Hand-over note, visit to a builder of axle and gearbox assembly stations

They want an electric nutrunner spindle that is fixed in a machine, with its own single-axis controller. They build several into each station and order from catalogues, so every set must be the same and stand alone. We expect to sell 800 sets a year. It is a premium product: reliability and traceable results come before price.

**Work:** 130 N m final torque and 574 rpm free run-down, both directions. One joint every 25 s, with full torque held for at most 0.5 s. Torque at the joint must be known within 3 %, and angle recorded. A replacement spindle must bring its own calibration.

**Spindle:** 12.7 mm square drive to ISO 1174, carrying 0.5 kg of socket and holder. Their machine plates have a 32 mm bore, two M8 screws 44 mm apart, and two 4 mm dowels 41 mm apart, turned 35 degrees from the screws. Spindles stand at 75 mm pitch, with 400 mm free behind the plate before the cable plug. At most 4 kg, since one fitter changes it overhead. Any attitude, with no grease dripping on the work. Someone will lean on the cable plug: allow 100 N sideways.

**Controller:** hangs on M5 screws in a closed cabinet at up to 40 °C, at 80 mm pitch. At most 350 mm high, 280 mm deep without plugs, and 3 kg. Supply is 230 V single-phase, rated 400 W, plus 24 V DC. It needs 24 V signals to the machine's PLC, a network, a link between spindles, and a stop input that removes torque. Results and settings must be readable and changeable at its front, without accidental starts.

We have general machining, gear cutting, grinding, sheet metal, painting and electronics assembly. Regular suppliers cover castings, forgings, mouldings, profiles, springs, heat treatment and plating.

---

**Fast or strong, never both**

130 N m at 574 rpm would be 130 × 60.1 rad/s = 7.8 kW, far beyond a 400 W supply rating. So the spindle runs down fast with little torque and tightens at a crawl. For heating, half a second at 130 N m every 25 s counts as 130 × √(0.5/25) = 18.4 N m continuous.

The reaction goes into the machine plate. If the M8 screws' friction is ignored, each dowel takes 130 / 0.041 = 3.2 kN.

**26 to 1 inside a 52 mm case**

The motor has a stator of 41 x 96 mm and gives 6.1 N m peak at 24 A and 0.9 N m continuous. Without gears, the same air gap would need 96 × 130/6.1 = 2,050 mm of stack. One planetary stage of 26 with a 12-tooth sun needs a 300-tooth ring, 180 mm across at module 0.6. The first is far too long for the 400 mm, the second too wide for the 75 mm pitch.

Two stages share one 66-tooth ring. Suns of 12 and 22 teeth give 6.5 × 4 = 26. At 0.93 efficiency the output is 6.1 × 26 × 0.93 = 147 N m cold, and an estimated 138 N m with warm magnets. Continuous output is 0.9 × 26 × 0.93 = 21.8 N m, rated at 21. The rotor turns at 574 × 26 = 14,924 rpm, just inside the motor's 15,000.

The second stage has four planets, each with 130,000 / (4 × 13.2 × 2) = 1,230 N at each mesh. The first stage has three. Suns and planets are cased 16MnCr5. The ring is broached from 42CrMo4 bar that is bought hardened and tempered, and is not quenched afterwards, so it stays round; nitriding follows. Each carrier is one piece with side windows for the planets, so it has no bolted joint that could slip.

**Measuring torque where nothing turns**

Motor current would show friction as torque. A gauged output shaft would need slip rings or telemetry. Instead, the ring gear is held only by a stationary tube, which carries output torque less motor torque, about 125 N m. At 30 mm outside and 27 mm inside, the tube sees 125,000 × 15 / 27,350 = 69 MPa in shear, enough for four 350 ohm gauges.

The tube is 420 stainless steel. Four 4 mm dowels at radius 19.5 mm pin it to the front case, at 1.6 kN each. A spline joins it to the ring, whose rear end floats in an acetal bush. The preamplifier sits above the gear case and is to store the calibration, so this will travel with the spindle.

**From the gears to the square**

The 42CrMo4 output shaft is hardened and runs in two 6903 bearings, 19 mm between centres. Its 14 mm neck sees 16 × 130,000 / (π × 14³) = 241 MPa. The square sees about 4.8 × 130,000 / 12.7³ = 305 MPa before the cross hole's effect, still to be worked out.

Lip seals at the nose and behind the first sun keep the grease in. Copper washers seal the transducer's and the motor's screws that open into it, threadlocker seals the radial screws in the gear case, and silicone seals the gauge lead's slot.

**A motor case with no room for long screws**

The motor case is 44 mm outside and its wall round the stator is 1.5 mm. Long tie screws would have to pass through the stator. The case therefore has its own front flange, 4.5 mm thick, into which four M3 screws pull the motor plate and front shield. Three radial M2.5 screws hold the rear shield. The stator is bonded in.

A 6900 bearing locates the rotor, and a 608 behind it is preloaded by a 30 N wave washer. A size 10 resolver gives commutation and angle. The rotor's thinnest neck, 5.8 mm, sees 16 × 6,100 / (π × 5.8³) = 159 MPa.

**Wires down one side**

The preamplifier's ribbon runs round the gear case and along a channel outside the motor to the rear block. Phase leads of 1.5 mm² pass the rear shield through separate chamfered holes. All circuits meet in one M23 connector. No cable crosses a turning joint. Slack loops let the rear lid lift 30 mm for its plugs to be parted.

**A controller shaped like a book**

The power and control boards side by side would take 170 + 127 = 297 mm of depth, over the limit. Standing upright and facing each other, 40 mm apart, they fit a case 70 mm wide.

One aluminium profile forms the back wall, side wall and heat sink. Its vertical fins line up with vents above and below, so there is no fan to wear out. The power module and a 100 ohm brake resistor bolt to it. A relay in the stop loop cuts the gate supply.

The front display has three groups of digits and nine keys. The round keys, which include start, lie 0.3 mm below the face, so a flat object cannot press them.

**Making 800 sets**

Round parts are turned, with bearing seats and registers bored in one chucking where they open to the same end. The chassis and spindle covers are cut from profile; the chassis uses about 800 × 0.275 = 220 m a year. Sheet-metal parts are laser-cut, so they need no press tools. The display shells and keys are moulded in ABS, drawn along one axis.

Motor, resolver, gauges, bearings, needle cages, pins, seals, connectors and power module are bought.

**Assembly and service**

The spindle is built from the nose back: output shaft, transducer, gear case, ring, second stage, first stage. The motor is a finished unit, joined by four M3 screws while the output is turned until the sun meshes. To remove it later, the lid, rear block and wire cover come off first, in that order, and a small ribbon plug parts the preamplifier.

The controller is built up from the open side of its chassis. It hangs by a keyhole above and an open slot below, 302.5 mm apart.

**Check against the brief**

- 130 N m: not shown. The estimated 138 N m warm is 6 % over and needs at least 0.88 efficiency, to be measured on a warm spindle. Second-stage flank stress is an estimated 1,230 MPa before load factors, with little margin, so these are to be worked out and endurance tested.
- 574 rpm, both ways: to be tested. The drive must weaken the motor's field to reach it.
- Duty: open. The hold alone takes 18.4 N m of 21; the torque's rise before it and the run-down add heat, to be worked out for a whole cycle.
- Torque within 3 %: to be tested. Angle recording: provided by the resolver.
- Calibration in the spindle: planned in the preamplifier's memory, which isn't in the model yet; to be added and tested.
- Nominal sizes of square (12.7 mm), pilot (32), M8 (44 apart) and dowels (41 apart, 35 degrees on): met. Fits: pilot and dowel holes are drawn without play, so tolerances must be set. 0.5 kg tool: met, 16 N on a bearing rated about 2.5 kN.
- 75 mm pitch: met, 66.3 mm across, if all spindles are turned the same way. Length behind the plate: met, 353 of 400 mm.
- Spindle mass: met, about 3.4 of 4 kg by estimate. Grease in any attitude: to be tested.
- 100 N on the plug: to be tested. It puts an estimated 260 N on one rear-shield screw, which would slip near 300 N without threadlocker. More screws are needed if a push at the plug's far end puts more than that on it.
- Controller pitch: met, 72.4 of 80 mm over the side screws' heads. Height: met, 314 of 350 mm. Depth: met, 249 of 280 mm.
- Controller mass: 2.4 kg by estimate, to be weighed.
- M5 hanging, PLC signals, network, spindle link and front controls: provided. Accidental starts: a fingertip still reaches the start key, so the run switch must block it. Stop function, 400 W rating and 40 °C cabinet: to be tested.
- Price: not costed.

Two more weak spots stay open. The motor needs a special winding, since its air-gap shear is 6.1 / (2π × 0.012² × 0.096) = 70 kPa, which its maker must confirm. The gate supply is unregulated and needs a well-regulated 24 V: the buyer must confirm one, or the power board needs a regulator.

design.py (build123d, millimetres) builds the pieces and their assembly, and ends with product, the parts list, where each made piece names the folder of its shop programs. Its other words: bodies: what moves as one, the first standing still; joins: how the copies of a body hold; joints: a tree, each at 0 in the pose drawn; holds_by: the pair that keeps a setting, or hand, or load; stops: copies that meet at the end of a range; couples: gears, screws, belts and cables; cables: drawn only; order: each copy with the way it comes from, and how far; show: about six seconds of the product at work; stands: false if it is held, hung or bolted down; mounted: what a wall, door or bench holds; planet: wheels on a carrier; in_place: wound, tied or threaded where it sits; yearly: how many are made in a year; spec: the ratings, loads, sizes and flows of such a product; drives: what moves each axis; tools: tool points with their payload. Part 1 of 4:

FILE: design.py
"""Fixtured nutrunner spindle, 130 N m at 574 rpm, and its single-axis controller."""

from math import acos, cos, hypot, pi, radians, sin, tan

from build123d import *


PITCH = {2: 0.4, 2.5: 0.45, 3: 0.5, 4: 0.7, 5: 0.8, 8: 1.25}
CLEAR = {2: 2.2, 2.5: 2.9, 3: 3.4, 4: 4.5}
PLAY = 0.05  # of a spigot in its bore, off the spigot
SLIP, TIGHT = 0.02, 0.02  # a bought dowel's holes are reamed over size where it slides, and under size where it is pressed
SEAT_PRESS = 0.005  # of a bearing on its shaft, k5
LEAD = 0.5  # lead-in chamfer
BREAK = 0.3  # broken edge
CENTRE_DEPTH = 2.2  # of a 60 degree centre hole
REAM_SHORT, FLAT_REAM_SHORT = 0.6, 0.5  # a reamer stops short of the drilled depth, and of a flat floor
SUNK_D = 6.8  # countersink for ISO 10642 M3

# ---------------------------------------------------------------- spindle
# Its z runs back from the flange's face, y is up, x points to the wire cover. A name that ends in _Z is such a station.
CASE_D = 52
SPINDLE_AT, SPINDLE_TURN = (246.5, -57.5, CASE_D / 2), 13.5

# Front case. The pilot, two M8 holes and two dowel holes meet the machine plate.
PILOT_D, PILOT_L = 32, 5
FLANGE_D, FLANGE_T, FLANGE_EDGE, LOBE_R, LOBE_TURN = 48, 12, 0.8, 7.5, -26
BOLT_R, BOLT_M, BOLT_DEPTH = 22, 8, 9
DOWEL_D, DOWEL_L = 4, 10
LOCATING_R, LOCATING_TURN, LOCATING_DEPTH = 20.5, LOBE_TURN + 35, 6
WALL_Z, SPIGOT_Z, JOINT_Z = 32, 41, 51  # bearing wall and gear case spigot
SPIGOT_D = 47.5
CASE_SCREW_Z, CASE_SCREW_R, CASE_SCREW_TURNS = 46, 25.9, (70, 190, 310)

# Output shaft: square drive 12.5 (1/2 inch) to ISO 1174, on two 6903 bearings
SQUARE, SQUARE_L, RUN_OUT_R, CROSS_D, CROSS_Z = 12.7, 14, 2.3, 4.2, -29  # the flats run out in a radius, on which the socket seats
TIP_Z, NOSE_D, COLLAR_Z = -36, 16.4, -7
FLUTES, FLUTE_D, FLUTE_DEPTH, FLUTE_ZS = 12, 3.175, 0.6, (-23, -9.5)  # round flutes, open in front: a socket holder's ribs slide in past the square
FLUTE_R = NOSE_D / 2 - FLUTE_DEPTH + FLUTE_D / 2
NOSE_SEAL, NOSE_WEB_D = (19, 27, 4), 23  # bore, outside, width; the web is a shoulder for seal and bearing
OUTPUT_BEARING = (17, 30, 7)
SPACER_D, SPACER_L = 20.5, 12
BEARING_ZS = (2, 2 + OUTPUT_BEARING[2] + SPACER_L)
CLIP_Z = BEARING_ZS[1] + OUTPUT_BEARING[2]
SHAFT_CLIP_Z = CLIP_Z + SPACER_L  # a second spacer keeps the two circlips' lugs apart
SHAFT_CLIP = dict(groove=16.2, slot=1.1, t=1, lug=3.8, b=2.3, hole=1.7, gap=3.3)  # DIN 471 17 x 1
BORE_CLIP = dict(groove=31.4, slot=1.3, t=1.2, lug=4.8, b=3, hole=2, gap=5.5)  # DIN 472 30 x 1.2
ROTOR_CLIP = dict(groove=9.6, slot=1.1, t=1, lug=3.3, b=1.8, hole=1.5, gap=2.4)  # DIN 471 10 x 1
NECK_D, NECK_Z, SHAFT_END_Z, ROOT_R = 14, 46, 66.5, 1.5  # the hob runs out in the neck

# Gearing: 1 + 66 / 12 = 6.5 and 1 + 66 / 22 = 4 in one ring, 26 in all
MODULE, PRESSURE_ANGLE, SHIFT, BACKLASH = 0.6, 25, 0.1, 0.02  # backlash: off each tooth
RING, SPLINE = 66, 26
FIRST_SUN, FIRST_PLANETS, FIRST_FACE = 12, 3, 13
SECOND_SUN, SECOND_PLANETS, SECOND_FACE = 22, 4, 20
FIRST_PLANET, SECOND_PLANET = ((RING - sun) // 2 for sun in (FIRST_SUN, SECOND_SUN))
FIRST_RATIO, SECOND_RATIO = (1 + RING / sun for sun in (FIRST_SUN, SECOND_SUN))
FIRST_ORBIT, SECOND_ORBIT = (MODULE * (RING + sun) / 4 for sun in (FIRST_SUN, SECOND_SUN))
FIRST_SUN_D, SECOND_SUN_D = (MODULE * (teeth + 2 + 2 * SHIFT) for teeth in (FIRST_SUN, SECOND_SUN))
FIRST_PLANET_D, SECOND_PLANET_D, TUBE_SPLINE_D = (MODULE * (teeth + 2 - 2 * SHIFT) for teeth in (FIRST_PLANET, SECOND_PLANET, RING))
SPLINE_D = MODULE * (SPLINE + 2)
RING_TIP_D, SUN_HOLE_D, SPLINE_HOLE_D = 38.4, 12.2, 14.5
SHAFT_TURN, SUN_TURN = 5 * 360 / SPLINE, 180 / SECOND_SUN  # where the square stands on its spline, and the second sun in the first carrier
PIN_D, PIN_END, FIRST_PIN_L, SECOND_PIN_L = 5, 0.6, 21.8, 29.8  # needle rollers to DIN 5402-3, 0 to 0.004 under size
FIRST_CAGE, SECOND_CAGE, RACE_PLAY = (9, 13), (8, 10), 0.01  # needle cages K 5 x 9 x 13 and K 5 x 8 x 10, outside and length; the planets' bores are G6
THRUST_WASHER, THRUST_RING = (5.1, 10, 1), (15, 28, 1)  # DIN 988; AS 1528, which also shuts in the second carrier's pins
SIDE_PLAY = 0.1
CARRIER_D, CARRIER_NOSE_D, CARRIER_NOSE_L = 37.6, 33, 7
WINDOW_PLAY, WINDOW_R, WINDOW_FLOOR = 1.5, 2.5, 3  # each planet goes in by a window, which is this much wider and reaches this near to the axis
SECOND_Z, SECOND_WEB, SECOND_CHEEK, SECOND_EYE_D = 57, 10, 3.5, 18  # the eyes pass the suns and the broaches
FIRST_WEB, FIRST_CHEEK, FIRST_EYE_D = 5.5, 3, 14.5
SECOND_ROOM, FIRST_ROOM = (face + 2 * THRUST_WASHER[2] + 2 * SIDE_PLAY for face in (SECOND_FACE, FIRST_FACE))
SECOND_L, FIRST_L = SECOND_WEB + SECOND_ROOM + SECOND_CHEEK, FIRST_WEB + FIRST_ROOM + FIRST_CHEEK
FIRST_Z = SECOND_Z + SECOND_L + THRUST_RING[2] + 2 * SIDE_PLAY
SECOND_FLOOR_Z, FIRST_FLOOR_Z = SECOND_Z + SECOND_WEB, FIRST_Z + FIRST_WEB
SUN_NOSE_D, SUN_NOSE_L, SUN_TAIL_D, SUN_TAIL_L = 10, 0.7, 13.5, 5.2  # the second sun is shut in: by its nose at the output shaft, by the shoulder of its topped tail at the first carrier
FIRST_SUN_Z, FIRST_SUN_L, SUN_NECK_D, TRACK_Z = 100.3, 13.7, 5.8, 123.5  # cut on the rotor shaft; it passes through the seal, whose track begins behind the hob's run-out
RING_Z, RING_D, RING_L, BUSH_Z, BUSH_L = 58.3, 45, 56, 104, 10
END_WASHER_T, REAR_WASHER_D, FRONT_WASHER_D, END_WASHER_BORE = 0.76, 41.7, 33.5, 24

# Transducer: a reaction tube between the front case and the ring gear
TUBE_D, TUBE_BORE, TUBE_FLANGE_T = 30, 27, 5
CUP_Z, CUP_FLOOR_Z, CUP_D, CUP_BORE, TUBE_SPLINE_Z, TUBE_END_Z = 52, 56, 37.6, 33.8, 58.5, 63.5
TUBE_SCREW_R, TUBE_SCREW_Z, TUBE_SCREW_TURNS, COUNTERBORE_D = 20, 7.5, (LOBE_TURN + 90, LOBE_TURN + 270), 6
SEALING_WASHER = (3.1, 5.5, 0.5)  # under the screws whose holes open to the grease
TUBE_DOWEL_R, TUBE_DOWEL_IN = 19.5, 5.5
GAUGE_Z, GAUGE = 41, (5, 7, 0.2)

# Gear case
SPIGOT_BORE, CASE_BORE, BUSH_BORE, STEP_Z = 41.4, 45.6, 47, 58
CASE_FLANGE_Z, CASE_END_Z, CORNER_D, CASE_FLATS, CASE_FLATS_L = 109, 118, 58, 51, 9.5
MOTOR_SCREW_R = 26
SLOT_W, SLOT_END_Z = 3.5, 66  # open at the spigot's end, so that the case slides on past the gauge lead and its plug
GAUGE_LEAD_D, GAUGE_LEAD_AT, GAUGE_LEAD_WAY, SEALANT_BORE = 1.2, (0, 23.4, 57), (0, 0.5, 1), 47.2  # where the lead crosses the slot and its silicone

# Motor
MOTOR_PILOT_Z, PLATE_END_Z, PLATE_FLATS, NOTCH_Z, NOTCH_R = 115, 139, 48, 129, 4.5
RECESS_D, RECESS_Z, MOTOR_SEAL_Z, PLATE_WEB_T = 42, 118.5, 128, 2  # the rear end washer's seat, and the seal's shoulder
MOTOR_D, SHIELD_T, MOTOR_CASE_L, SHIELD_SPIGOT = 44, 7, 116, 5.5
MOTOR_CASE_Z = PLATE_END_Z + SHIELD_T
REAR_SHIELD_Z = MOTOR_CASE_Z + MOTOR_CASE_L - SHIELD_SPIGOT
STATOR_Z, STATOR_D, STATOR_BORE, STACK_L, WINDING_D, WINDING_L, AIR_GAP = 153, 41, 24, 96, 35, 5, 0.4
STATOR_STOP_D = 40
MOTOR_NOSE_Z, MOTOR_FLANGE_T, MOTOR_FLANGE_BORE, MOTOR_FLANGE_ROOT = 141, 4.5, 28, 2.4  # the case's nose sits in the front shield, and is a flange for the tie screws
TIE_R, TIE_Z, TIE_L = 17, 130, 16  # they end in that flange, clear of the windings
SHIELD_SCREW_M, SHIELD_SCREW_L, SHIELD_SCREW_DEPTH, SHIELD_FLAT_L = 2.5, 6, 5.5, 6  # from flats on the case into the rear shield's spigot
SHIELD_SCREW_Z, SHIELD_SCREW_R, SHIELD_SCREW_TURNS = 258.8, 21.8, (0, 180, 270)  # under the wire cover, opposite it, and underneath
MOTOR_SEAL, FRONT_BEARING, REAR_BEARING = (10, 17, 3), (10, 22, 6), (8, 22, 7)
FRONT_BEARING_Z, HUB_D, HUB_GAP, PRELOAD_GAP = 134, 28, 0.2, 1.2
ROTOR_SEAT_D, ROTOR_COLLAR_D, BALANCE_D, BALANCE_L, GLUE_GAP = 12, 15, 22, 5, 0.03
RESOLVER_Z, RESOLVER_D, RESOLVER_BORE, RESOLVER_L, RESOLVER_SEAT_D, RESOLVER_FLAT = 272, 26.5, 18, 18, 6, 2.6  # size 10
RESOLVER_FLANGE_Z, RESOLVER_FLANGE_T, CLAMP_R, CLAMP_TURNS, PHASING = 281, 2, 16.3, (45, 165, 285), 8
ROTOR_THREAD_M, ROTOR_THREAD_L = 5, 8.5
WAY_D, PHASE_TURNS, THERMISTOR_TURN = 2.8, (-28, -14, 14), -42  # each lead has its own chamfered way through the earthed rear shield

# Rear block and its lid, with an M23 flange receptacle
BLOCK_Z = MOTOR_CASE_Z + MOTOR_CASE_L + SHIELD_T
BLOCK_L, BLOCK_X, BLOCK_R, BLOCK_BORE, BLOCK_WALL = 48, 38.5, 1.5, 39, 4
ROOM_X, ROOM_W, ROOM_R = 8.5, 29, 6  # for the leads
GUARD_Z, FLOOR_Z, NUT_ROOM_D, NUT_ROOM_Z = 291, 302, 13, 300  # a wall across the bore shuts the rotor's nut off from the leads
MOTOR_PLUG, MOTOR_PLUG_AT, PLUG_PITCH = (5.5, 13.5, 20), (15, 7), 4  # on that wall, under the lid: height, width, length, and where the leads go in
SIGNAL_PLUG, SIGNAL_PLUG_AT, SOCKET_BACK = (4.5, 8.5, 11), (8, -4.5), 3
BLOCK_SCREW_Z, BLOCK_SCREW_R, BLOCK_SCREW_TURNS, SPOT_D = 274.5, 21.4, (66, 114, 270), 6.2
LID_T, LID_PILOT, LID_PILOT_D = 4, 4, BLOCK_BORE - 2 * PLAY
LID_EARTH, EARTH_DEPTH, TERMINAL_T, TERMINAL_L, BARREL_Z = (-8, 2), 5.4, 0.8, 17, 2.4  # M4 screws for the earth wires' ring terminals
LOCK_WASHER = (4.6, 7.6, 0.9)  # DIN 127 B, M4
LID_SCREWS = [(x, y) for x in (14, 34) for y in (-18, 18)]
SOCKET_X, SOCKET_D, SOCKET_L, SOCKET_HOLE_D, SOCKET_FLANGE, SOCKET_FLANGE_T, SOCKET_PITCH = 21, 23, 32, 19.2, 25, 2.7, 19.8

# Covers
COVER_L, COVER_TOP, COVER_FOOT, COVER_SLOPE, COVER_SIDE, COVER_R = 58, 33, 9, 30, 28.6, 4  # the sides face 30 degrees up, 28.6 from the axis
COVER_BEVEL, BEVEL_ANGLE, SIDE_BEVEL, COVER_SCREW_Z, COVER_SCREW_R = 3.5, 30, 1.4, 55, 28.1  # the bevel runs on, shallower, down both sides
BEVEL_L = COVER_BEVEL / tan(radians(BEVEL_ANGLE))
COVER_ROOM, COVER_ROOM_Z, COVER_ROOF, COVER_ROOM_R = (25, 46.5), 83.25, 31.5, 2.5
GROOVE_R, GROOVE_Z, GROOVE_W = 27.5, 88, 8  # for the ribbon
PREAMP, PREAMP_T, PREAMP_Z, PREAMP_SEAT, BOSS_D = (24, 38), 0.8, 86.5, 27.4, 5.5
PREAMP_HOLES, RIBBON_PADS_X = [(-9.4, 3), (9.4, -16.3)], 9
DUCT_Z, DUCT_END_Z, DUCT_X, DUCT_FOOT, DUCT_W, DUCT_WALL, DUCT_R = 100, 273, 35.5, 20.8, 18, 1.5, 2
DUCT_SCREW_Z, LEAD_SCREW_Z, LEAD_SCREW_M, DUCT_PLAY = 124, 96, 2.5, 0.4
TAPER_X, TAPER_L = 28.5, 30
CHANNEL_Y, CHANNEL_W, DUCT_POST = 5.2, 5, DUCT_X - DUCT_WALL - PLATE_FLATS / 2
RIBBON_PLUG, RIBBON_PLUG_Y = (4, 9.5, 11), 2.2  # under the wire cover, so that the motor comes off alone
RIBBON_PLUG_Z = PLATE_END_Z - RIBBON_PLUG[2]

# ---------------------------------------------------------------- controller
# x across, y back from the front panel, z up from that panel's lower edge. On the panel, places are (x, height).
WIDTH, HEIGHT, DEPTH = 70, 280, 225
SHEET, BEND_R, FLANGE_W = 1.21, 1.21, 11
EDGE = 5.5  # from a side to the screws
FOOT = 2.4  # the heads of the lower screws end level with the panel
CHASSIS_Z, CHASSIS_L = FOOT + SHEET, HEIGHT - FOOT - 2 * SHEET
SIDE_WALL, BACK_WALL, RIB_X, PORT_X, PORT_L = 2.5, 3, 61.6, 60.5, 12
POST_YS, REAR_POST_Y, POST_HEIGHTS, EARTH_Y, EARTH_HEIGHT, RIB_W = (36, 122), 165, (16, 140, 264), 195, 45, 8
PAD_YS, FIN_T, FIN_YS = (86, 126), 2, (22, 50, 59, 68, 77, 135, 144, 153, 180)  # heat sink
END_SCREW_YS = (8.5, 219)
PANEL_SCREW_HEIGHTS, SIDE_SCREW_HEIGHTS = (17, 264), (60, 220)
CLINCH_HOLE = 4.2
VENT, VENT_PITCH, VENTS = (18.5, 3), (21.5, 8), (3, 24)  # the right row opens the fins' channels
TAB_H, TAB_T, TAB_RISE, TAB_SCREW_PITCH, TAB_SCREW_AT = 55, 3.04, 22, 40, 12
KEYHOLE_AT, KEYHOLE_D, KEYHOLE_W, KEYHOLE_L = 41.5, 11, 5.5, 8  # for M5 screws in the cabinet's back
LOWER_TAB_W, TAB_DROP, SLOT_SCREW_IN = 56, 12, 6  # the lower tab reaches below the case, where a driver gets at the screw in its open slot
BRAKE_HEIGHTS = (72, 244)  # the brake resistor's screws, whose tips show in the side wall
BRAKE_W, BRAKE_T, BRAKE_FOOT, BRAKE_FOOT_T, BRAKE_LINK_AT, BRAKE_PITCH = 20, 12, 12, 2, (163.5, 113), 7.92  # it lies on the earth screw's rib, and plugs into the power board
DUST_T, DUST_SIDE, DUST_TAB_W, DUST_TAB_OUT, DUST_YS = 0.3, 2, 48, 12.5, (13, 214)
FILM_T = 0.5

# Boards
BOARD_T, SHORT_POST, LONG_POST, STUD_L = 1.6, 6, 40, 5
POWER_X = RIB_X - SHORT_POST - BOARD_T  # the faces that carry the parts
CONTROL_X = POWER_X - LONG_POST
BOARD_FRONT, BOARD_HEIGHTS, POWER_BACK, CONTROL_BACK, BOARD_HOLE = 1.8, (9, 271), 172, 129, 3.2
MODULE_AT, MODULE_SIZE, MODULE_PITCH, MODULE_ROWS, ACCESS_D = (103, 78), (31, 52.5, 5.6), 46, 35, 6.5
MODULE_LEADS = ((-1, 7, 6.6, 1.6), (1, 16, 3, 0.6))  # side, count, pitch, width
LINK_AT, DISPLAY_LINK_Y, LINK_H, EARTH_PAD = (70, 235), 24, 9, (24, 22)  # the ribbons' headers and the earth wire's pad
FUSE_AT, FUSE_HOLE = (32, 44), 2.7  # the mains fuse's holder and its fixing hole

# Sockets: height on the panel, and size across, along, behind and before its face
DUAL_JACK, JACK = (177.5, 32, 17, 26, 0.5), (156, 16.5, 17, 22, 0.5)  # RJ45, IEC 60603-7
SUPPLY_HEADER = (127.5, 9, 25.4, 12, 0)  # pitch 5.08
DSUB = (87, 12.5, 30.8, 13, 0.5)  # DE-9, IEC 60807-3
TOOL_SOCKET = (33, 12, 39, 13, 0.5)  # mini D ribbon, 26 ways
IO_SOCKET = (124.5, 17, 32, 14, 4)
MOTOR_SOCKET, MAINS_SOCKET = ((height, 12, 32, 16, 8) for height in (82.5, 32))
MOTOR_PINS, MAINS_PINS, SOCKET_PIN_Y, LEAD_HOLE = (4, 7), (3, 10), 12, 2  # count and pitch; their holes in the board
# pegs and board locks take the plugs' load off the contacts: their holes in the board, depth and pitch
PEGS = {DUAL_JACK: (3.25, 10.4, 11.43), JACK: (3.25, 10.4, 11.43), DSUB: (3.2, 8.6, 25), TOOL_SOCKET: (2.8, 8.4, 24.1), MOTOR_SOCKET: (LEAD_HOLE, 5, 24), MAINS_SOCKET: (LEAD_HOLE, 5, 24)}
SHIELD_TABS = (1.6, 13.45, 15.5)  # of each RJ45, likewise
MOUTH, MOUTH_DEPTH, JACK_FACE = (7.6, 11.9), 15, 0.4  # of an RJ45, whose plug is 11.68 wide
RUN_SWITCH, SLIDER_W, SLIDER_STROKE = (157.5, 7, 7.5, 9, 0), 3, 2.4
LAMP_HEIGHTS, LAMP_D, LAMP_OFF = (147, 167, 174.5, 182, 189.5), 3, 2.3
WINDOW_GAP = 0.7

# Display: x right, y up, z out of the panel, about its middle
DISPLAY_H, DISPLAY_T, DISPLAY_R, PARTING, SHELL, DRAFT = 83, 20, 2.5, 8, 2, 1
DISPLAY_AT = (WIDTH / 2, HEIGHT - DISPLAY_H / 2)
DISPLAY_SCREWS = [(30, 4.7), (EDGE - WIDTH / 2, -28.5)]
SHELL_SCREWS = [(27, -31), (-23, -13)]
READOUT_W, READOUT_H, READOUT_Y, BAR = 62, 14.2, 23.8, 1.2
FILTER, FILTER_T = (64, 30.2), 1
DISPLAY_BOARD, DISPLAY_BOARD_Z = (65, 77), 6.7
KEY_D, KEY_PITCH, KEY_ROW, HOME_Y, ARROW_OFF, ARROW_R = 7.4, 15.4, -0.5, -23.3, 10.8, 4.6
KEY_Z, KEY_RIM, KEY_RIM_T, KEY_GAP = 16.6, 0.9, 1, 0.4
ARROW_PROUD, KEY_SUNK = 0.7, 0.3  # the round keys, which start the spindle, lie under the face, where nothing flat can press them
STEM_D, STEM_HOLE_D, STEM_IN, KEY_STROKE, SWITCH_H = 3, 3.2, 1.7, 0.25, 3.6  # each key sits on its switch, and its rim is shut in behind the shell
RIBBON_SLOT, RIBBON_AT = (8, 20), (-13, -4)
DISPLAY_LINK_X, DISPLAY_LINK_Z = DISPLAY_AT[0] + RIBBON_AT[0], DISPLAY_AT[1] + RIBBON_AT[1]
ROUND_KEYS = [(KEY_PITCH * (k - 1.5), KEY_ROW) for k in range(4)] + [(0, HOME_Y)]
ARROW_KEYS = [Pos(0, HOME_Y) * Rot(0, 0, turn) * Pos(ARROW_OFF - 0.8, 0) for turn in (0, 90, 180, 270)]

UP, DOWN = (Align.CENTER, Align.CENTER, Align.MIN), (Align.CENTER, Align.CENTER, Align.MAX)


# ---------------------------------------------------------------- common features
def polar(r, turn, z=0):
    return (r * cos(radians(turn)), r * sin(radians(turn)), z)


def facing(point, way):
    return Location(Plane(point, z_dir=way))


def radial(r, turn, z):
    return facing(polar(r, turn, z), polar(1, turn))


def circle_of(r, count, first=0):
    return [polar(r, first + k * 360 / count)[:2] for k in range(count)]


def from_front(points, z):
    return [facing((x, y, z), (0, 0, -1)) for x, y, *_ in points]


def from_rear(points, z):
    return [Pos(x, y, z) for x, y, *_ in points]


def drilled(d, depth):
    Cylinder(d / 2, depth, align=DOWN, mode=Mode.SUBTRACT)


def tap_drill(d):
    return round(d - PITCH[d], 2)


def tapped(d, depth):
    """A blind thread, drilled two pitches deeper."""
    drilled(d, depth)
    drilled(tap_drill(d), depth + 2 * PITCH[d])


def centre_hole():
    Cone(0, CENTRE_DEPTH * tan(radians(30)), CENTRE_DEPTH, align=DOWN, mode=Mode.SUBTRACT)


def ream_drill(d):
    return round(d - 0.2, 1)


def reamed(d, depth):
    drilled(d, depth)
    drilled(ream_drill(d), depth + REAM_SHORT)


def countersunk(depth):
    drilled(CLEAR[3], depth)
    Cone(CLEAR[3] / 2, SUNK_D / 2, (SUNK_D - CLEAR[3]) / 2, align=DOWN, mode=Mode.SUBTRACT)


def corners(profile):
    """The (diameter, z) points of a turned profile. A third number chamfers that corner; a negative one rounds it, and marks the arc's end with its centre."""
    points = []
    for k, (d, z, *size) in enumerate(profile):
        if not size:
            points.append((d, z))
            continue
        ways = []
        for other in (profile[k - 1], profile[(k + 1) % len(profile)]):
            run = hypot((other[0] - d) / 2, other[1] - z)
            ways.append(((other[0] - d) / run * abs(size[0]), (other[1] - z) / run * abs(size[0])))
        (d0, z0), (d1, z1) = ways
        points += [(d + d0, z + z0), (d + d1, z + z1, *([(d + d0 + d1, z + z0 + z1)] if size[0] < 0 else []))]
    return points


def half_section(outside, inside=None):
    """The sketch of a round piece, from its outside and its bore, both listed along z."""
    points = corners(outside + (inside or [(0, outside[0][1]), (0, outside[-1][1])])[::-1])
    with BuildSketch(Plane.XZ) as section:
        with BuildLine():
            for (d0, z0, *_), (d1, z1, *centre) in zip(points, points[1:] + points[:1]):
                if centre:
                    c = Vector(centre[0][0] / 2, centre[0][1])
                    a, b = Vector(d0 / 2, z0), Vector(d1 / 2, z1)
                    ThreePointArc(a, c + (a + b - c * 2).normalized() * (a - c).length, b)
                else:
                    Line((d0 / 2, z0), (d1 / 2, z1))
        make_face()
    return section.sketch


def plain(d, length, edge=BREAK):
    return [(d, 0, edge), (d, length, edge)]


def tooth_points(teeth, shift, thinner, root_d, tip_d, steps=2):
    """One flank of an involute tooth as (radius, degrees from the tooth's middle), from root to tip."""
    pressure = radians(PRESSURE_ANGLE)
    base = MODULE * teeth / 2 * cos(pressure)
    start = max(base, root_d / 2)
    radii = [root_d / 2] * (start > root_d / 2) + [start + (tip_d / 2 - start) * k / steps for k in range(steps + 1)]
    half = (pi / 2 + 2 * shift * tan(pressure) - thinner / MODULE) / teeth + tan(pressure) - pressure
    return [(r, (half - tan(acos(min(1, base / r))) + acos(min(1, base / r))) * 180 / pi) for r in radii]


def toothed(teeth, *form):
    """The sketch of a gear or spline, with a tooth on +x."""
    flank, pitch = tooth_points(teeth, *form), 360 / teeth
    with BuildSketch() as gear:
        with BuildLine():
            for k in range(teeth):
                up, down = ([polar(r, k * pitch + side * a) for r, a in flank] for side in (-1, 1))
                for points in (up, down):
                    ThreePointArc(*points[-3:])
                    if len(points) > 3:
                        Line(*points[:2])
                ThreePointArc(up[-1], polar(flank[-1][0], k * pitch), down[-1])
                ThreePointArc(down[0], polar(flank[0][0], (k + 0.5) * pitch), polar(flank[0][0], (k + 1) * pitch - flank[0][1]))
        make_face()
    return gear.sketch


def hobbed(teeth, shift, tip_d):
    return (teeth, shift, BACKLASH, tip_d - 4.5 * MODULE, tip_d)


# the suns' flanks are crowned 0.008 as they are hobbed, which is too little to draw
FIRST_SUN_TEETH, FIRST_PLANET_TEETH = hobbed(FIRST_SUN, SHIFT, FIRST_SUN_D), hobbed(FIRST_PLANET, -SHIFT, FIRST_PLANET_D)
SECOND_SUN_TEETH, SECOND_PLANET_TEETH = hobbed(SECOND_SUN, SHIFT, SECOND_SUN_D), hobbed(SECOND_PLANET, -SHIFT, SECOND_PLANET_D)
SHAFT_SPLINE, TUBE_SPLINE = hobbed(SPLINE, 0, SPLINE_D), hobbed(RING, -SHIFT, TUBE_SPLINE_D)
RING_BROACH = (RING, -SHIFT, -BACKLASH, RING_TIP_D, TUBE_SPLINE_D + MODULE / 2)
SUN_BROACH = (SECOND_SUN, SHIFT, 0, SUN_HOLE_D, SUN_TAIL_D + 0.2)
SPLINE_BROACH = (SPLINE, 0, 0, SPLINE_HOLE_D, SPLINE_D + 0.2)


# ---------------------------------------------------------------- spindle: output end
FRONT_CASE_OUT = [(PILOT_D, -PILOT_L, LEAD), (PILOT_D, 0), (2 * (BOLT_R + LOBE_R) + 1, 0), (2 * (BOLT_R + LOBE_R) + 1, FLANGE_T), (CASE_D, FLANGE_T), (CASE_D, JOINT_Z, BREAK)]
NOSE_WEB_Z = LEAD - PILOT_L + NOSE_SEAL[2]
FRONT_CASE_IN = [(NOSE_SEAL[1], -PILOT_L, LEAD), (NOSE_SEAL[1], NOSE_WEB_Z), (NOSE_WEB_D, NOSE_WEB_Z), (NOSE_WEB_D, BEARING_ZS[0]), (OUTPUT_BEARING[1], BEARING_ZS[0]),
                 (OUTPUT_BEARING[1], WALL_Z, LEAD), (SPIGOT_D, WALL_Z), (SPIGOT_D, JOINT_Z, LEAD)]
BOLTS, LOCATING_HOLES = circle_of(BOLT_R, 2, LOBE_TURN), circle_of(LOCATING_R, 2, LOCATING_TURN)
TUBE_SCREWS, TUBE_DOWELS = [polar(TUBE_SCREW_R, turn) for turn in TUBE_SCREW_TURNS], circle_of(TUBE_DOWEL_R, 4, LOBE_TURN + 45)


def flange_outline():
    """A round flange drawn out to two lobes."""
    big, lean = FLANGE_D / 2, acos((FLANGE_D / 2 - LOBE_R) / BOLT_R) * 180 / pi
    with BuildSketch() as outline:
        with BuildLine():
            for turn in (LOBE_TURN, LOBE_TURN + 180):
                lobe = [Vector(polar(BOLT_R, turn)) + Vector(polar(LOBE_R, turn + a)) for a in (-lean, 0, lean)]
                Line(polar(big, turn - lean), lobe[0])
                ThreePointArc(*lobe)
                Line(lobe[2], polar(big, turn + lean))
                ThreePointArc(polar(big, turn + lean), polar(big, turn + 90), polar(big, turn + 180 - lean))
        make_face()
    return outline.sketch


def make_front_case():
    with BuildPart() as case:
        revolve(half_section(FRONT_CASE_OUT, FRONT_CASE_IN), Axis.Z)
        with BuildSketch():
            Circle(CASE_D)
            add(flange_outline(), mode=Mode.SUBTRACT)
        extrude(amount=FLANGE_T + BREAK, mode=Mode.SUBTRACT)
        chamfer(case.faces().filter_by(Plane.XY).filter_by_position(Axis.Z, -BREAK, BREAK)[0].outer_wire().edges(), FLANGE_EDGE)
        with Locations((0, 0, CLIP_Z + BORE_CLIP["slot"])):
            drilled(BORE_CLIP["groove"], BORE_CLIP["slot"])
        with Locations(*from_front(BOLTS, 0)):
            tapped(BOLT_M, BOLT_DEPTH)
        with Locations(*from_front(LOCATING_HOLES, 0)):
            reamed(DOWEL_D, LOCATING_DEPTH)
        with Locations(*from_front(TUBE_SCREWS, 0)):
            drilled(COUNTERBORE_D, TUBE_SCREW_Z)
            drilled(CLEAR[3], WALL_Z)
        with Locations(*from_rear(TUBE_DOWELS, WALL_Z)):
            reamed(DOWEL_D - TIGHT, TUBE_DOWEL_IN)
        with Locations(*[radial(CASE_SCREW_R, turn, CASE_SCREW_Z) for turn in CASE_SCREW_TURNS]):
            countersunk(5)
            Cone(SUNK_D / 2, SUNK_D / 2 + 1, 1, align=UP, mode=Mode.SUBTRACT)
    return case.part


OUTPUT_SEAT_D = OUTPUT_BEARING[0] + SEAT_PRESS
SHAFT_OUT = [(NOSE_D, TIP_Z, 1.5), (NOSE_D, COLLAR_Z), (NOSE_SEAL[0], COLLAR_Z, 1), (NOSE_SEAL[0], BEARING_ZS[0]),
             (OUTPUT_SEAT_D, BEARING_ZS[0]), (OUTPUT_SEAT_D, SHAFT_CLIP_Z + 3), (SPLINE_D, SHAFT_CLIP_Z + 4), (SPLINE_D, SHAFT_END_Z, LEAD)]
RELIEF_R, RELIEF_D, RELIEF_ZS = 0.5, OUTPUT_BEARING[0] - 0.6, (BEARING_ZS[0], BEARING_ZS[0] + 1.5)  # for the grinding wheel


def waist(d, outer_d, z0, z1, r=ROOT_R):
    """The ring of metal that is turned away between two shoulders, with round roots."""
    return half_section([(outer_d, z0), (outer_d, z1)], [(d, z0, -r), (d, z1, -r)])


def make_output_shaft():
    with BuildPart() as shaft:
        revolve(half_section(SHAFT_OUT), Axis.Z)
        revolve(waist(NECK_D, SPACER_D, NECK_Z, SECOND_Z), Axis.Z, mode=Mode.SUBTRACT)
        revolve(waist(RELIEF_D, SPACER_D, *RELIEF_ZS, RELIEF_R), Axis.Z, mode=Mode.SUBTRACT)
        with Locations((0, 0, SHAFT_END_Z)):
            centre_hole()
        with Locations((0, 0, SHAFT_CLIP_Z)):
            add(washer(SHAFT_CLIP["groove"], SPACER_D, SHAFT_CLIP["slot"]), mode=Mode.SUBTRACT)
        with BuildSketch(Plane.XZ) as flat:
            with Locations((SQUARE / 2, TIP_Z - RUN_OUT_R)):
                RectangleRounded(SQUARE, SQUARE_L + 2 * RUN_OUT_R, RUN_OUT_R, align=Align.MIN)
        for turn in (0, 90, 180, 270):
            extrude(Rot(0, 0, turn) * flat.sketch, amount=NOSE_D, both=True, mode=Mode.SUBTRACT)
        with Locations(radial(SQUARE, 0, CROSS_Z)):
            drilled(CROSS_D, 2 * SQUARE)
        with BuildPart(mode=Mode.PRIVATE) as flute:
            Cylinder(FLUTE_D / 2, FLUTE_ZS[1] - FLUTE_ZS[0] + FLUTE_D)
            fillet(flute.edges().filter_by(GeomType.CIRCLE), FLUTE_D / 2 - 0.01)
        with Locations((0, 0, sum(FLUTE_ZS) / 2)), PolarLocations(FLUTE_R, FLUTES):
            add(flute.part, mode=Mode.SUBTRACT)
        with BuildSketch(Plane.XY.offset(SECOND_Z - ROOT_R)):
            Circle(SPLINE_D)
            add(toothed(*SHAFT_SPLINE[:4], SPLINE_D + 0.2), mode=Mode.SUBTRACT)
        extrude(amount=SHAFT_END_Z, mode=Mode.SUBTRACT)
    return shaft.part


SPACER_OUT, SPACER_IN = plain(SPACER_D, SPACER_L), plain(OUTPUT_BEARING[0] + 0.1, SPACER_L)


def make_bearing_spacer():
    with BuildPart() as spacer:
        revolve(half_section(SPACER_OUT, SPACER_IN), Axis.Z)
    return spacer.part


TUBE_L = TUBE_END_Z - WALL_Z
TUBE_OUT = [(SPIGOT_D - PLAY, 0, LEAD), (SPIGOT_D - PLAY, TUBE_FLANGE_T), (TUBE_SPLINE_D, TUBE_FLANGE_T), (TUBE_SPLINE_D, TUBE_L, LEAD)]
TUBE_IN = [(TUBE_BORE, 0, BREAK), (TUBE_BORE, CUP_FLOOR_Z - WALL_Z), (CUP_BORE, CUP_FLOOR_Z - WALL_Z), (CUP_BORE, TUBE_L, BREAK)]


def make_transducer_tube():
    with BuildPart() as tube:
        revolve(half_section(TUBE_OUT, TUBE_IN), Axis.Z)
        revolve(waist(TUBE_D, CASE_D, TUBE_FLANGE_T, CUP_Z - WALL_Z), Axis.Z, mode=Mode.SUBTRACT)
        with BuildSketch(Plane.XY.offset(TUBE_SPLINE_Z - WALL_Z)):
            Circle(CASE_D / 2)
            Circle(CUP_D / 2, mode=Mode.SUBTRACT)
        extrude(amount=CUP_Z - TUBE_SPLINE_Z, mode=Mode.SUBTRACT)
        with BuildSketch(Plane.XY.offset(TUBE_SPLINE_Z - WALL_Z)):
            Circle(CASE_D / 2)
            add(toothed(*TUBE_SPLINE[:4], TUBE_SPLINE_D + 0.2), mode=Mode.SUBTRACT)
        extrude(amount=TUBE_END_Z - TUBE_SPLINE_Z, mode=Mode.SUBTRACT)
        with Locations(*from_front(TUBE_SCREWS, 0)):
            drilled(3, TUBE_FLANGE_T)
        with Locations(*from_front(TUBE_DOWELS, 0)):
            drilled(DOWEL_D + SLIP, TUBE_FLANGE_T)
    return tube.part


GEAR_CASE_L = CASE_END_Z - SPIGOT_Z
GEAR_CASE_OUT = [(SPIGOT_D - PLAY, 0, LEAD), (SPIGOT_D - PLAY, JOINT_Z - SPIGOT_Z), (CASE_D, JOINT_Z - SPIGOT_Z, BREAK), (CASE_D, CASE_FLANGE_Z - SPIGOT_Z),
                 (CORNER_D, CASE_FLANGE_Z - SPIGOT_Z, BREAK), (CORNER_D, GEAR_CASE_L, BREAK)]
GEAR_CASE_IN = [(SPIGOT_BORE, 0, LEAD), (SPIGOT_BORE, STEP_Z - SPIGOT_Z), (CASE_BORE, STEP_Z - SPIGOT_Z), (CASE_BORE, BUSH_Z - SPIGOT_Z), (BUSH_BORE, BUSH_Z - SPIGOT_Z),
                (BUSH_BORE, GEAR_CASE_L, LEAD)]
MOTOR_SCREWS, MOTOR_SCREW_DEPTH = circle_of(MOTOR_SCREW_R, 4, 45), 6
COVER_SCREW_TURNS = (COVER_SLOPE, 180 - COVER_SLOPE)
GEAR_CASE_TAPS = [(d, radial(CASE_D / 2, turn, z - SPIGOT_Z))
                  for d, turns, z in ((3, CASE_SCREW_TURNS, CASE_SCREW_Z), (3, COVER_SCREW_TURNS, COVER_SCREW_Z), (LEAD_SCREW_M, (0,), LEAD_SCREW_Z)) for turn in turns]


def lead_slot():
    with BuildSketch(Plane.XZ.offset(-CASE_D / 2)) as slot:
        with Locations((0, (SLOT_END_Z - SPIGOT_Z - SLOT_W) / 2)):
            SlotOverall(SLOT_END_Z - SPIGOT_Z + SLOT_W, SLOT_W, rotation=90)
    return slot.sketch


def make_gear_case():
    with BuildPart() as case:
        revolve(half_section(GEAR_CASE_OUT, GEAR_CASE_IN), Axis.Z)
        with BuildSketch(Plane.XY.offset(GEAR_CASE_L)):
            Circle(CORNER_D)
            Rectangle(CASE_FLATS, CASE_FLATS, mode=Mode.SUBTRACT)
        extrude(amount=-CASE_FLATS_L, mode=Mode.SUBTRACT)
        with Locations(*from_rear(MOTOR_SCREWS, GEAR_CASE_L)):
            tapped(3, MOTOR_SCREW_DEPTH)
        for d, place in GEAR_CASE_TAPS:
            with Locations(place):
                drilled(d, 8)
        extrude(lead_slot(), amount=8, mode=Mode.SUBTRACT)
    return case.part


# ---------------------------------------------------------------- spindle: gearing
RING_OUT, RING_IN = plain(RING_D, RING_L, LEAD), plain(RING_TIP_D, RING_L, LEAD)


def make_ring_gear():
    with BuildPart() as ring:
        revolve(half_section(RING_OUT, RING_IN), Axis.Z)
        extrude(toothed(*RING_BROACH[:3], RING_TIP_D - 0.1, RING_BROACH[4]), amount=RING_L, mode=Mode.SUBTRACT)
    return ring.part


BUSH_OUT, BUSH_IN = plain(BUSH_BORE + 0.08, BUSH_L), plain(RING_D + 0.18, BUSH_L)  # pressed in to its shoulder, it leaves 0.1 of play


def make_ring_bush():
    with BuildPart() as bush:
        revolve(half_section(BUSH_OUT, BUSH_IN), Axis.Z)
    return bush.part


SECOND_PINS, FIRST_PINS = circle_of(SECOND_ORBIT, SECOND_PLANETS), circle_of(FIRST_ORBIT, FIRST_PLANETS)
SECOND_CARRIER_OUT = [(CARRIER_NOSE_D, 0, LEAD), (CARRIER_NOSE_D, CARRIER_NOSE_L), (CARRIER_D, CARRIER_NOSE_L, BREAK), (CARRIER_D, SECOND_L, BREAK)]
SECOND_CARRIER_IN = [(SPLINE_HOLE_D - 0.1, 0, LEAD), (SPLINE_HOLE_D - 0.1, SECOND_WEB), (SECOND_EYE_D, SECOND_WEB), (SECOND_EYE_D, SECOND_L, BREAK)]
FIRST_CARRIER_OUT = plain(CARRIER_D, FIRST_L)
FIRST_CARRIER_IN = [(SUN_HOLE_D - 0.1, 0, BREAK), (SUN_HOLE_D - 0.1, FIRST_WEB), (FIRST_EYE_D, FIRST_WEB), (FIRST_EYE_D, FIRST_L, BREAK)]


def planet_window(planet_d, web, room):
    """The window that looks toward +x."""
    with BuildSketch(Plane.YZ.offset(WINDOW_FLOOR)) as window:
        with Locations((0, web + room / 2)):
            RectangleRounded(planet_d + WINDOW_PLAY, room, WINDOW_R)
    return window.sketch


def carrier(outside, inside, window, pins, pin_l, broach, turn=0):
    """A cage in one piece. Each pin is pressed through the rear cheek, down to a flat floor in the web."""
    web, length = inside[1][1], outside[-1][1]
    with BuildPart() as cage:
        revolve(half_section(outside, inside), Axis.Z)
        for k in range(len(pins)):
            extrude(Rot(0, 0, k * 360 / len(pins)) * window, amount=CARRIER_D, mode=Mode.SUBTRACT)
        extrude(Rot(0, 0, turn) * toothed(*broach[:3], broach[3] - 0.2, broach[4]), amount=web, mode=Mode.SUBTRACT)
        with Locations(*from_rear(pins, length)):
            drilled(ream_drill(PIN_D), pin_l + BREAK)
            drilled(PIN_D - TIGHT, pin_l + BREAK - FLAT_REAM_SHORT)
    return cage.part


def make_second_carrier():
    return carrier(SECOND_CARRIER_OUT, SECOND_CARRIER_IN, planet_window(SECOND_PLANET_D, SECOND_WEB, SECOND_ROOM), SECOND_PINS, SECOND_PIN_L, SPLINE_BROACH)


def make_first_carrier():
    return carrier(FIRST_CARRIER_OUT, FIRST_CARRIER_IN, planet_window(FIRST_PLANET_D, FIRST_WEB, FIRST_ROOM), FIRST_PINS, FIRST_PIN_L, SUN_BROACH, SUN_TURN)


def gear(outside, inside, teeth, face):
    with BuildPart() as wheel:
        revolve(half_section(outside, inside), Axis.Z)
        with BuildSketch():
            Circle(teeth[4])
            add(toothed(*teeth[:4], teeth[4] + 0.1), mode=Mode.SUBTRACT)
        extrude(amount=face, mode=Mode.SUBTRACT)
    return wheel.part


SECOND_RACE_D, FIRST_RACE_D = SECOND_CAGE[0] + RACE_PLAY, FIRST_CAGE[0] + RACE_PLAY


def make_second_planet():
    return gear(plain(SECOND_PLANET_D, SECOND_FACE), plain(SECOND_RACE_D, SECOND_FACE), SECOND_PLANET_TEETH, SECOND_FACE)


def make_first_planet():
    return gear(plain(FIRST_PLANET_D, FIRST_FACE), plain(FIRST_RACE_D, FIRST_FACE), FIRST_PLANET_TEETH, FIRST_FACE)


SUN_SHOULDER_AT = FIRST_Z - SECOND_FLOOR_Z
SECOND_SUN_L = SUN_SHOULDER_AT + SUN_TAIL_L
SECOND_SUN_OUT = [(SUN_NOSE_D, 0, BREAK), (SUN_NOSE_D, SUN_NOSE_L), (SECOND_SUN_D, SUN_NOSE_L, LEAD), (SECOND_SUN_D, SUN_SHOULDER_AT), (SUN_TAIL_D, SUN_SHOULDER_AT), (SUN_TAIL_D, SECOND_SUN_L, LEAD)]


def make_second_sun():
    return gear(SECOND_SUN_OUT, None, SECOND_SUN_TEETH, SECOND_SUN_L)


def washer(bore, d, thickness):
    with BuildPart() as ring:
        with BuildSketch():
            Circle(d / 2)
            Circle(bore / 2, mode=Mode.SUBTRACT)
        extrude(amount=thickness)
    return ring.part


def make_front_end_washer():
    return washer(END_WASHER_BORE, FRONT_WASHER_D, END_WASHER_T)


def make_rear_end_washer():
    return washer(END_WASHER_BORE, REAR_WASHER_D, END_WASHER_T)


# ---------------------------------------------------------------- spindle: motor
MOTOR_PLATE_L = PLATE_END_Z - MOTOR_PILOT_Z
MOTOR_PLATE_OUT = [(BUSH_BORE - PLAY, 0, LEAD), (BUSH_BORE - PLAY, CASE_END_Z - MOTOR_PILOT_Z), (CORNER_D, CASE_END_Z - MOTOR_PILOT_Z, BREAK), (CORNER_D, MOTOR_PLATE_L)]
MOTOR_PLATE_IN = [(d, z - MOTOR_PILOT_Z, *edge) for d, z, *edge in (
    (RECESS_D, MOTOR_PILOT_Z, LEAD), (RECESS_D, RECESS_Z), (MOTOR_SEAL[1], RECESS_Z, LEAD), (MOTOR_SEAL[1], MOTOR_SEAL_Z), (MOTOR_SEAL[0] + 3, MOTOR_SEAL_Z), (MOTOR_SEAL[0] + 3, MOTOR_SEAL_Z + PLATE_WEB_T),
    (FRONT_BEARING[1] - 3, MOTOR_SEAL_Z + PLATE_WEB_T), (FRONT_BEARING[1] - 3, FRONT_BEARING_Z), (HUB_D, FRONT_BEARING_Z), (HUB_D, PLATE_END_Z, LEAD))]
TIES, DUCT_SCREW_DEPTH = circle_of(TIE_R, 4, 45), 6


def corner_notches():
    with BuildSketch() as notches:
        with PolarLocations(MOTOR_SCREW_R + 1 + NOTCH_R, 4, 45):
            SlotCenterToCenter(2 * NOTCH_R, 2 * NOTCH_R)
    return notches.sketch


def make_motor_plate():
    with BuildPart() as plate:
        revolve(half_section(MOTOR_PLATE_OUT, MOTOR_PLATE_IN), Axis.Z)
        Box(PLATE_FLATS, PLATE_FLATS, MOTOR_PLATE_L, align=UP, mode=Mode.INTERSECT)
        extrude(Pos(0, 0, NOTCH_Z - MOTOR_PILOT_Z) * corner_notches(), amount=PLATE_END_Z - NOTCH_Z, mode=Mode.SUBTRACT)
        with Locations(*from_rear(MOTOR_SCREWS, MOTOR_PLATE_L)):
            drilled(CLEAR[3], MOTOR_PLATE_L)
        with Locations(*from_front(TIES, 0)):
            drilled(COUNTERBORE_D, TIE_Z - MOTOR_PILOT_Z)
            drilled(CLEAR[3], MOTOR_PLATE_L)
        with Locations(radial(PLATE_FLATS / 2, 0, DUCT_SCREW_Z - MOTOR_PILOT_Z)):
            tapped(3, DUCT_SCREW_DEPTH)
    return plate.part


FRONT_SHIELD_L, NOSE_SEAT_AT = MOTOR_CASE_Z - HUB_GAP - FRONT_BEARING_Z, MOTOR_NOSE_Z - FRONT_BEARING_Z  # the case seats by its nose, and its shoulder stays clear
FRONT_SHIELD_OUT = [(HUB_D - PLAY, HUB_GAP, LEAD), (HUB_D - PLAY, PLATE_END_Z - FRONT_BEARING_Z), (MOTOR_D, PLATE_END_Z - FRONT_BEARING_Z, BREAK), (MOTOR_D, FRONT_SHIELD_L, BREAK)]

FRONT_SHIELD_IN = [(FRONT_BEARING[1], HUB_GAP, LEAD), (FRONT_BEARING[1], FRONT_BEARING[2]), (FRONT_BEARING[1] - 3, FRONT_BEARING[2]), (FRONT_BEARING[1] - 3, NOSE_SEAT_AT),
                   (STATOR_STOP_D, NOSE_SEAT_AT), (STATOR_STOP_D, FRONT_SHIELD_L, LEAD)]


def make_front_shield():
    with BuildPart() as shield:
        revolve(half_section(FRONT_SHIELD_OUT, FRONT_SHIELD_IN), Axis.Z)
        with Locations(*from_rear(TIES, NOSE_SEAT_AT)):
            drilled(CLEAR[3], NOSE_SEAT_AT)
    return shield.part


NOSE_AT = MOTOR_NOSE_Z - MOTOR_CASE_Z
MOTOR_CASE_OUT = [(STATOR_STOP_D - PLAY, NOSE_AT, LEAD), (STATOR_STOP_D - PLAY, 0), *plain(MOTOR_D, MOTOR_CASE_L)]
MOTOR_CASE_IN = [(MOTOR_FLANGE_BORE, NOSE_AT, BREAK), (MOTOR_FLANGE_BORE, NOSE_AT + MOTOR_FLANGE_T, BREAK), (STATOR_STOP_D, NOSE_AT + MOTOR_FLANGE_T, MOTOR_FLANGE_ROOT),
                 (STATOR_STOP_D, STATOR_Z - MOTOR_CASE_Z), (STATOR_D + PLAY, STATOR_Z - MOTOR_CASE_Z), (STATOR_D + PLAY, MOTOR_CASE_L, LEAD)]
SHIELD_SEATS = [radial(SHIELD_SCREW_R, turn, SHIELD_SCREW_Z - MOTOR_CASE_Z) for turn in SHIELD_SCREW_TURNS]


def make_motor_case():
    with BuildPart() as case:
        revolve(half_section(MOTOR_CASE_OUT, MOTOR_CASE_IN), Axis.Z)
        with Locations(*from_front(TIES, NOSE_AT)):
            drilled(3, MOTOR_FLANGE_T + MOTOR_FLANGE_ROOT)
        with Locations(*SHIELD_SEATS):
            drilled(CLEAR[SHIELD_SCREW_M], 3)
        with Locations(*[Rot(0, 0, turn) * Pos(SHIELD_SCREW_R, 0, MOTOR_CASE_L) for turn in SHIELD_SCREW_TURNS]):
            Box(1, MOTOR_D, SHIELD_FLAT_L, align=(Align.MIN, Align.CENTER, Align.MAX), mode=Mode.SUBTRACT)
    return case.part


REAR_SHIELD_L = RESOLVER_FLANGE_Z - REAR_SHIELD_Z
REAR_SHIELD_OUT = [(STATOR_D, 0, LEAD), (STATOR_D, SHIELD_SPIGOT), (MOTOR_D, SHIELD_SPIGOT), (MOTOR_D, SHIELD_SPIGOT + SHIELD_T, BREAK),
                   (BLOCK_BORE - PLAY, SHIELD_SPIGOT + SHIELD_T), (BLOCK_BORE - PLAY, REAR_SHIELD_L, LEAD)]
REAR_SHIELD_IN = [(REAR_BEARING[1], 0, LEAD), (REAR_BEARING[1], REAR_BEARING[2] + PRELOAD_GAP), (REAR_BEARING[1] - 5, REAR_BEARING[2] + PRELOAD_GAP), (REAR_BEARING[1] - 5, RESOLVER_Z - REAR_SHIELD_Z - 1),
                  (RESOLVER_D + PLAY, RESOLVER_Z - REAR_SHIELD_Z - 1), (RESOLVER_D + PLAY, REAR_SHIELD_L, LEAD)]
CLAMPS, CLAMP_DEPTH = [polar(CLAMP_R, turn) for turn in CLAMP_TURNS], 6.5
WAYS, WAY_EDGE_D = [polar(CLAMP_R, turn) for turn in (*PHASE_TURNS, THERMISTOR_TURN)], WAY_D + 2 * BREAK
HUB_TAPS = [radial(BLOCK_BORE / 2, turn, BLOCK_SCREW_Z - REAR_SHIELD_Z) for turn in BLOCK_SCREW_TURNS]
SPIGOT_TAPS = [radial(STATOR_D / 2, turn, SHIELD_SCREW_Z - REAR_SHIELD_Z) for turn in SHIELD_SCREW_TURNS]


def make_rear_shield():
    with BuildPart() as shield:
        revolve(half_section(REAR_SHIELD_OUT, REAR_SHIELD_IN), Axis.Z)
        with Locations(*SPIGOT_TAPS):
            tapped(SHIELD_SCREW_M, SHIELD_SCREW_DEPTH)
        with Locations(*from_rear(CLAMPS, REAR_SHIELD_L)):
            tapped(2.5, CLAMP_DEPTH)
        with Locations(*from_front(WAYS, 0), *from_rear(WAYS, REAR_SHIELD_L)):
            drilled(WAY_D, REAR_SHIELD_L)
            Cone(WAY_D / 2, WAY_EDGE_D / 2, BREAK, align=DOWN, mode=Mode.SUBTRACT)
        with Locations(*HUB_TAPS):
            drilled(3, 8)
    return shield.part


FRONT_SEAT_D, REAR_SEAT_D = FRONT_BEARING[0] + SEAT_PRESS, REAR_BEARING[0] + SEAT_PRESS
ROTOR_STEPS = [(FRONT_SEAT_D, FRONT_BEARING_Z + FRONT_BEARING[2]), (ROTOR_SEAT_D + 1, STATOR_Z - BALANCE_L - 4), (ROTOR_COLLAR_D, STATOR_Z - BALANCE_L), (ROTOR_SEAT_D - GLUE_GAP, REAR_SHIELD_Z),
               (REAR_SEAT_D, RESOLVER_Z), (RESOLVER_SEAT_D - GLUE_GAP, RESOLVER_Z + RESOLVER_L - 1.5), (ROTOR_THREAD_M, RESOLVER_Z + RESOLVER_L + ROTOR_THREAD_L)]  # each diameter, and where it ends
ROTOR_L, TRACK_AT = ROTOR_STEPS[-1][1] - FIRST_SUN_Z, TRACK_Z - FIRST_SUN_Z
ROTOR_OUT = [(FIRST_SUN_D, 0, LEAD), (FIRST_SUN_D, TRACK_AT), (FRONT_SEAT_D, TRACK_AT, LEAD),
             *[corner for (d, z), (e, _) in zip(ROTOR_STEPS, ROTOR_STEPS[1:]) for corner in ((d, z - FIRST_SUN_Z, *[BREAK] * (d > e + 1)), (e, z - FIRST_SUN_Z, *[BREAK] * (e > d)))],
             (ROTOR_THREAD_M, ROTOR_L, LEAD)]
ROTOR_CLIP_AT, RESOLVER_FLAT_AT = FRONT_BEARING_Z - FIRST_SUN_Z - ROTOR_CLIP["slot"], RESOLVER_Z + 2 - FIRST_SUN_Z


def make_rotor_shaft():
    with BuildPart() as shaft:
        add(gear(ROTOR_OUT, None, FIRST_SUN_TEETH, FIRST_SUN_L + ROOT_R))
        revolve(waist(SUN_NECK_D, ROTOR_COLLAR_D, FIRST_SUN_L, TRACK_AT), Axis.Z, mode=Mode.SUBTRACT)
        with Locations(facing((0, 0, 0), (0, 0, -1)), (0, 0, ROTOR_L)):
            centre_hole()
        with Locations((0, 0, ROTOR_CLIP_AT)):
            add(washer(ROTOR_CLIP["groove"], ROTOR_COLLAR_D, ROTOR_CLIP["slot"]), mode=Mode.SUBTRACT)
        with Locations((RESOLVER_FLAT, 0, RESOLVER_FLAT_AT)):
            Box(RESOLVER_SEAT_D, RESOLVER_SEAT_D, RESOLVER_L, align=(Align.MIN, Align.CENTER, Align.MIN), mode=Mode.SUBTRACT)  # keys the resolver
    return shaft.part


BALANCE_OUT, BALANCE_IN = plain(BALANCE_D, BALANCE_L), plain(ROTOR_SEAT_D, BALANCE_L)


def make_balancing_ring():
    with BuildPart() as ring:
        revolve(half_section(BALANCE_OUT, BALANCE_IN), Axis.Z)
    return ring.part


# ---------------------------------------------------------------- spindle: rear block and covers
def block_outline():
    with BuildSketch() as outline:
        with BuildLine():
            FilletPolyline((0, MOTOR_D / 2), (BLOCK_X, MOTOR_D / 2), (BLOCK_X, -MOTOR_D / 2), (0, -MOTOR_D / 2), radius=BLOCK_R)
            ThreePointArc((0, -MOTOR_D / 2), (-MOTOR_D / 2, 0), (0, MOTOR_D / 2))
        make_face()
    return outline.sketch


def side_room(start, width, corner):
    """A pocket from x = start out to the wire cover's back."""
    with BuildSketch() as room:
        with Locations((start, 0)):
            RectangleRounded(DUCT_X + DUCT_PLAY / 2 - start, width, corner, align=(Align.MIN, Align.CENTER))
    return room.sketch


BLOCK_SEATS = [radial(BLOCK_SCREW_R, turn, BLOCK_SCREW_Z - BLOCK_Z) for turn in BLOCK_SCREW_TURNS]
LID_SCREW_DEPTH, FRONT_ROOM_L, REAR_ROOM_L = 7.5, GUARD_Z - BLOCK_Z, BLOCK_Z + BLOCK_L - FLOOR_Z


def make_rear_block():
    with BuildPart() as block:
        extrude(block_outline(), amount=BLOCK_L, dir=(0, 0, 1))
        front = facing((0, 0, 0), (0, 0, -1))
        for face, depth in ((front, FRONT_ROOM_L), (Pos(0, 0, BLOCK_L), REAR_ROOM_L)):
            with Locations(face):
                drilled(BLOCK_BORE, depth)
                Cone(BLOCK_BORE / 2, BLOCK_BORE / 2 + LEAD, LEAD, align=DOWN, mode=Mode.SUBTRACT)
        with Locations(front):
            drilled(NUT_ROOM_D, NUT_ROOM_Z - BLOCK_Z)
        extrude(Pos(0, 0, BLOCK_WALL) * side_room(ROOM_X, ROOM_W, ROOM_R), amount=BLOCK_L, mode=Mode.SUBTRACT)
        extrude(side_room(0, DUCT_W + DUCT_PLAY, DUCT_R), amount=BLOCK_WALL, mode=Mode.SUBTRACT)  # takes the wire cover's end
        with Locations(*from_rear(LID_SCREWS, BLOCK_L)):
            tapped(3, LID_SCREW_DEPTH)
        with Locations(*BLOCK_SEATS):
            drilled(CLEAR[3], 4)
            Cylinder(SPOT_D / 2, 6, align=UP, mode=Mode.SUBTRACT)
    return block.part


SOCKET_SCREWS = [(SOCKET_X + a * SOCKET_PITCH / 2, b * SOCKET_PITCH / 2) for a in (-1, 1) for b in (-1, 1)]


def make_rear_lid():
    with BuildPart() as lid:
        extrude(block_outline(), amount=LID_T, dir=(0, 0, 1))
        chamfer(lid.edges().group_by(Axis.Z)[-1], LEAD)
        Cylinder(LID_PILOT_D / 2, LID_PILOT, align=DOWN)
        with Locations((SOCKET_X, 0, LID_T)):
            drilled(SOCKET_HOLE_D, LID_T + LID_PILOT)
        with Locations(*from_rear(SOCKET_SCREWS, LID_T)):
            drilled(2.5, LID_T + LID_PILOT)
        with Locations(*from_front([LID_EARTH], -LID_PILOT)):
            tapped(4, EARTH_DEPTH)
        with Locations(*from_rear(LID_SCREWS, LID_T)):
            countersunk(LID_T)
    return lid.part


def cover_section():
    top, foot = ((COVER_SIDE - y * sin(radians(COVER_SLOPE))) / cos(radians(COVER_SLOPE)) for y in (COVER_TOP, COVER_FOOT))
    with BuildSketch() as section:
        Polygon((-foot, COVER_FOOT), (foot, COVER_FOOT), (top, COVER_TOP), (-top, COVER_TOP), align=None)
        fillet(section.vertices().group_by(Axis.Y)[-1], COVER_R)
        Circle(CASE_D / 2, mode=Mode.SUBTRACT)
    return section.sketch


PREAMP_SCREWS, PREAMP_SCREW_DEPTH = [(x, PREAMP_Z - JOINT_Z - y) for x, y in PREAMP_HOLES], 3.8


def cover_room(bosses):
    """The preamplifier's pocket as (x, z); above the board it leaves two bosses."""
    with BuildSketch() as room:
        with Locations((0, COVER_ROOM_Z - JOINT_Z)):
            RectangleRounded(*COVER_ROOM, COVER_ROOM_R)
        if bosses:
            rim, (side, corner) = room.wire(), map(Vector, PREAMP_SCREWS)
            with Locations(side - (BOSS_D, 0)):
                SlotCenterToCenter(2 * BOSS_D, BOSS_D, mode=Mode.SUBTRACT)
            with Locations(corner + (BOSS_D, BOSS_D)):
                RectangleRounded(3 * BOSS_D, 3 * BOSS_D, BOSS_D / 2, mode=Mode.SUBTRACT)
            fillet([v for v in room.vertices() if rim.distance_to(v) < 1e-3 < min(v.distance_to(old) for old in rim.vertices())], COVER_ROOM_R)
    return room.sketch


COVER_SEATS = [radial(COVER_SCREW_R, turn, COVER_SCREW_Z - JOINT_Z) for turn in COVER_SCREW_TURNS]
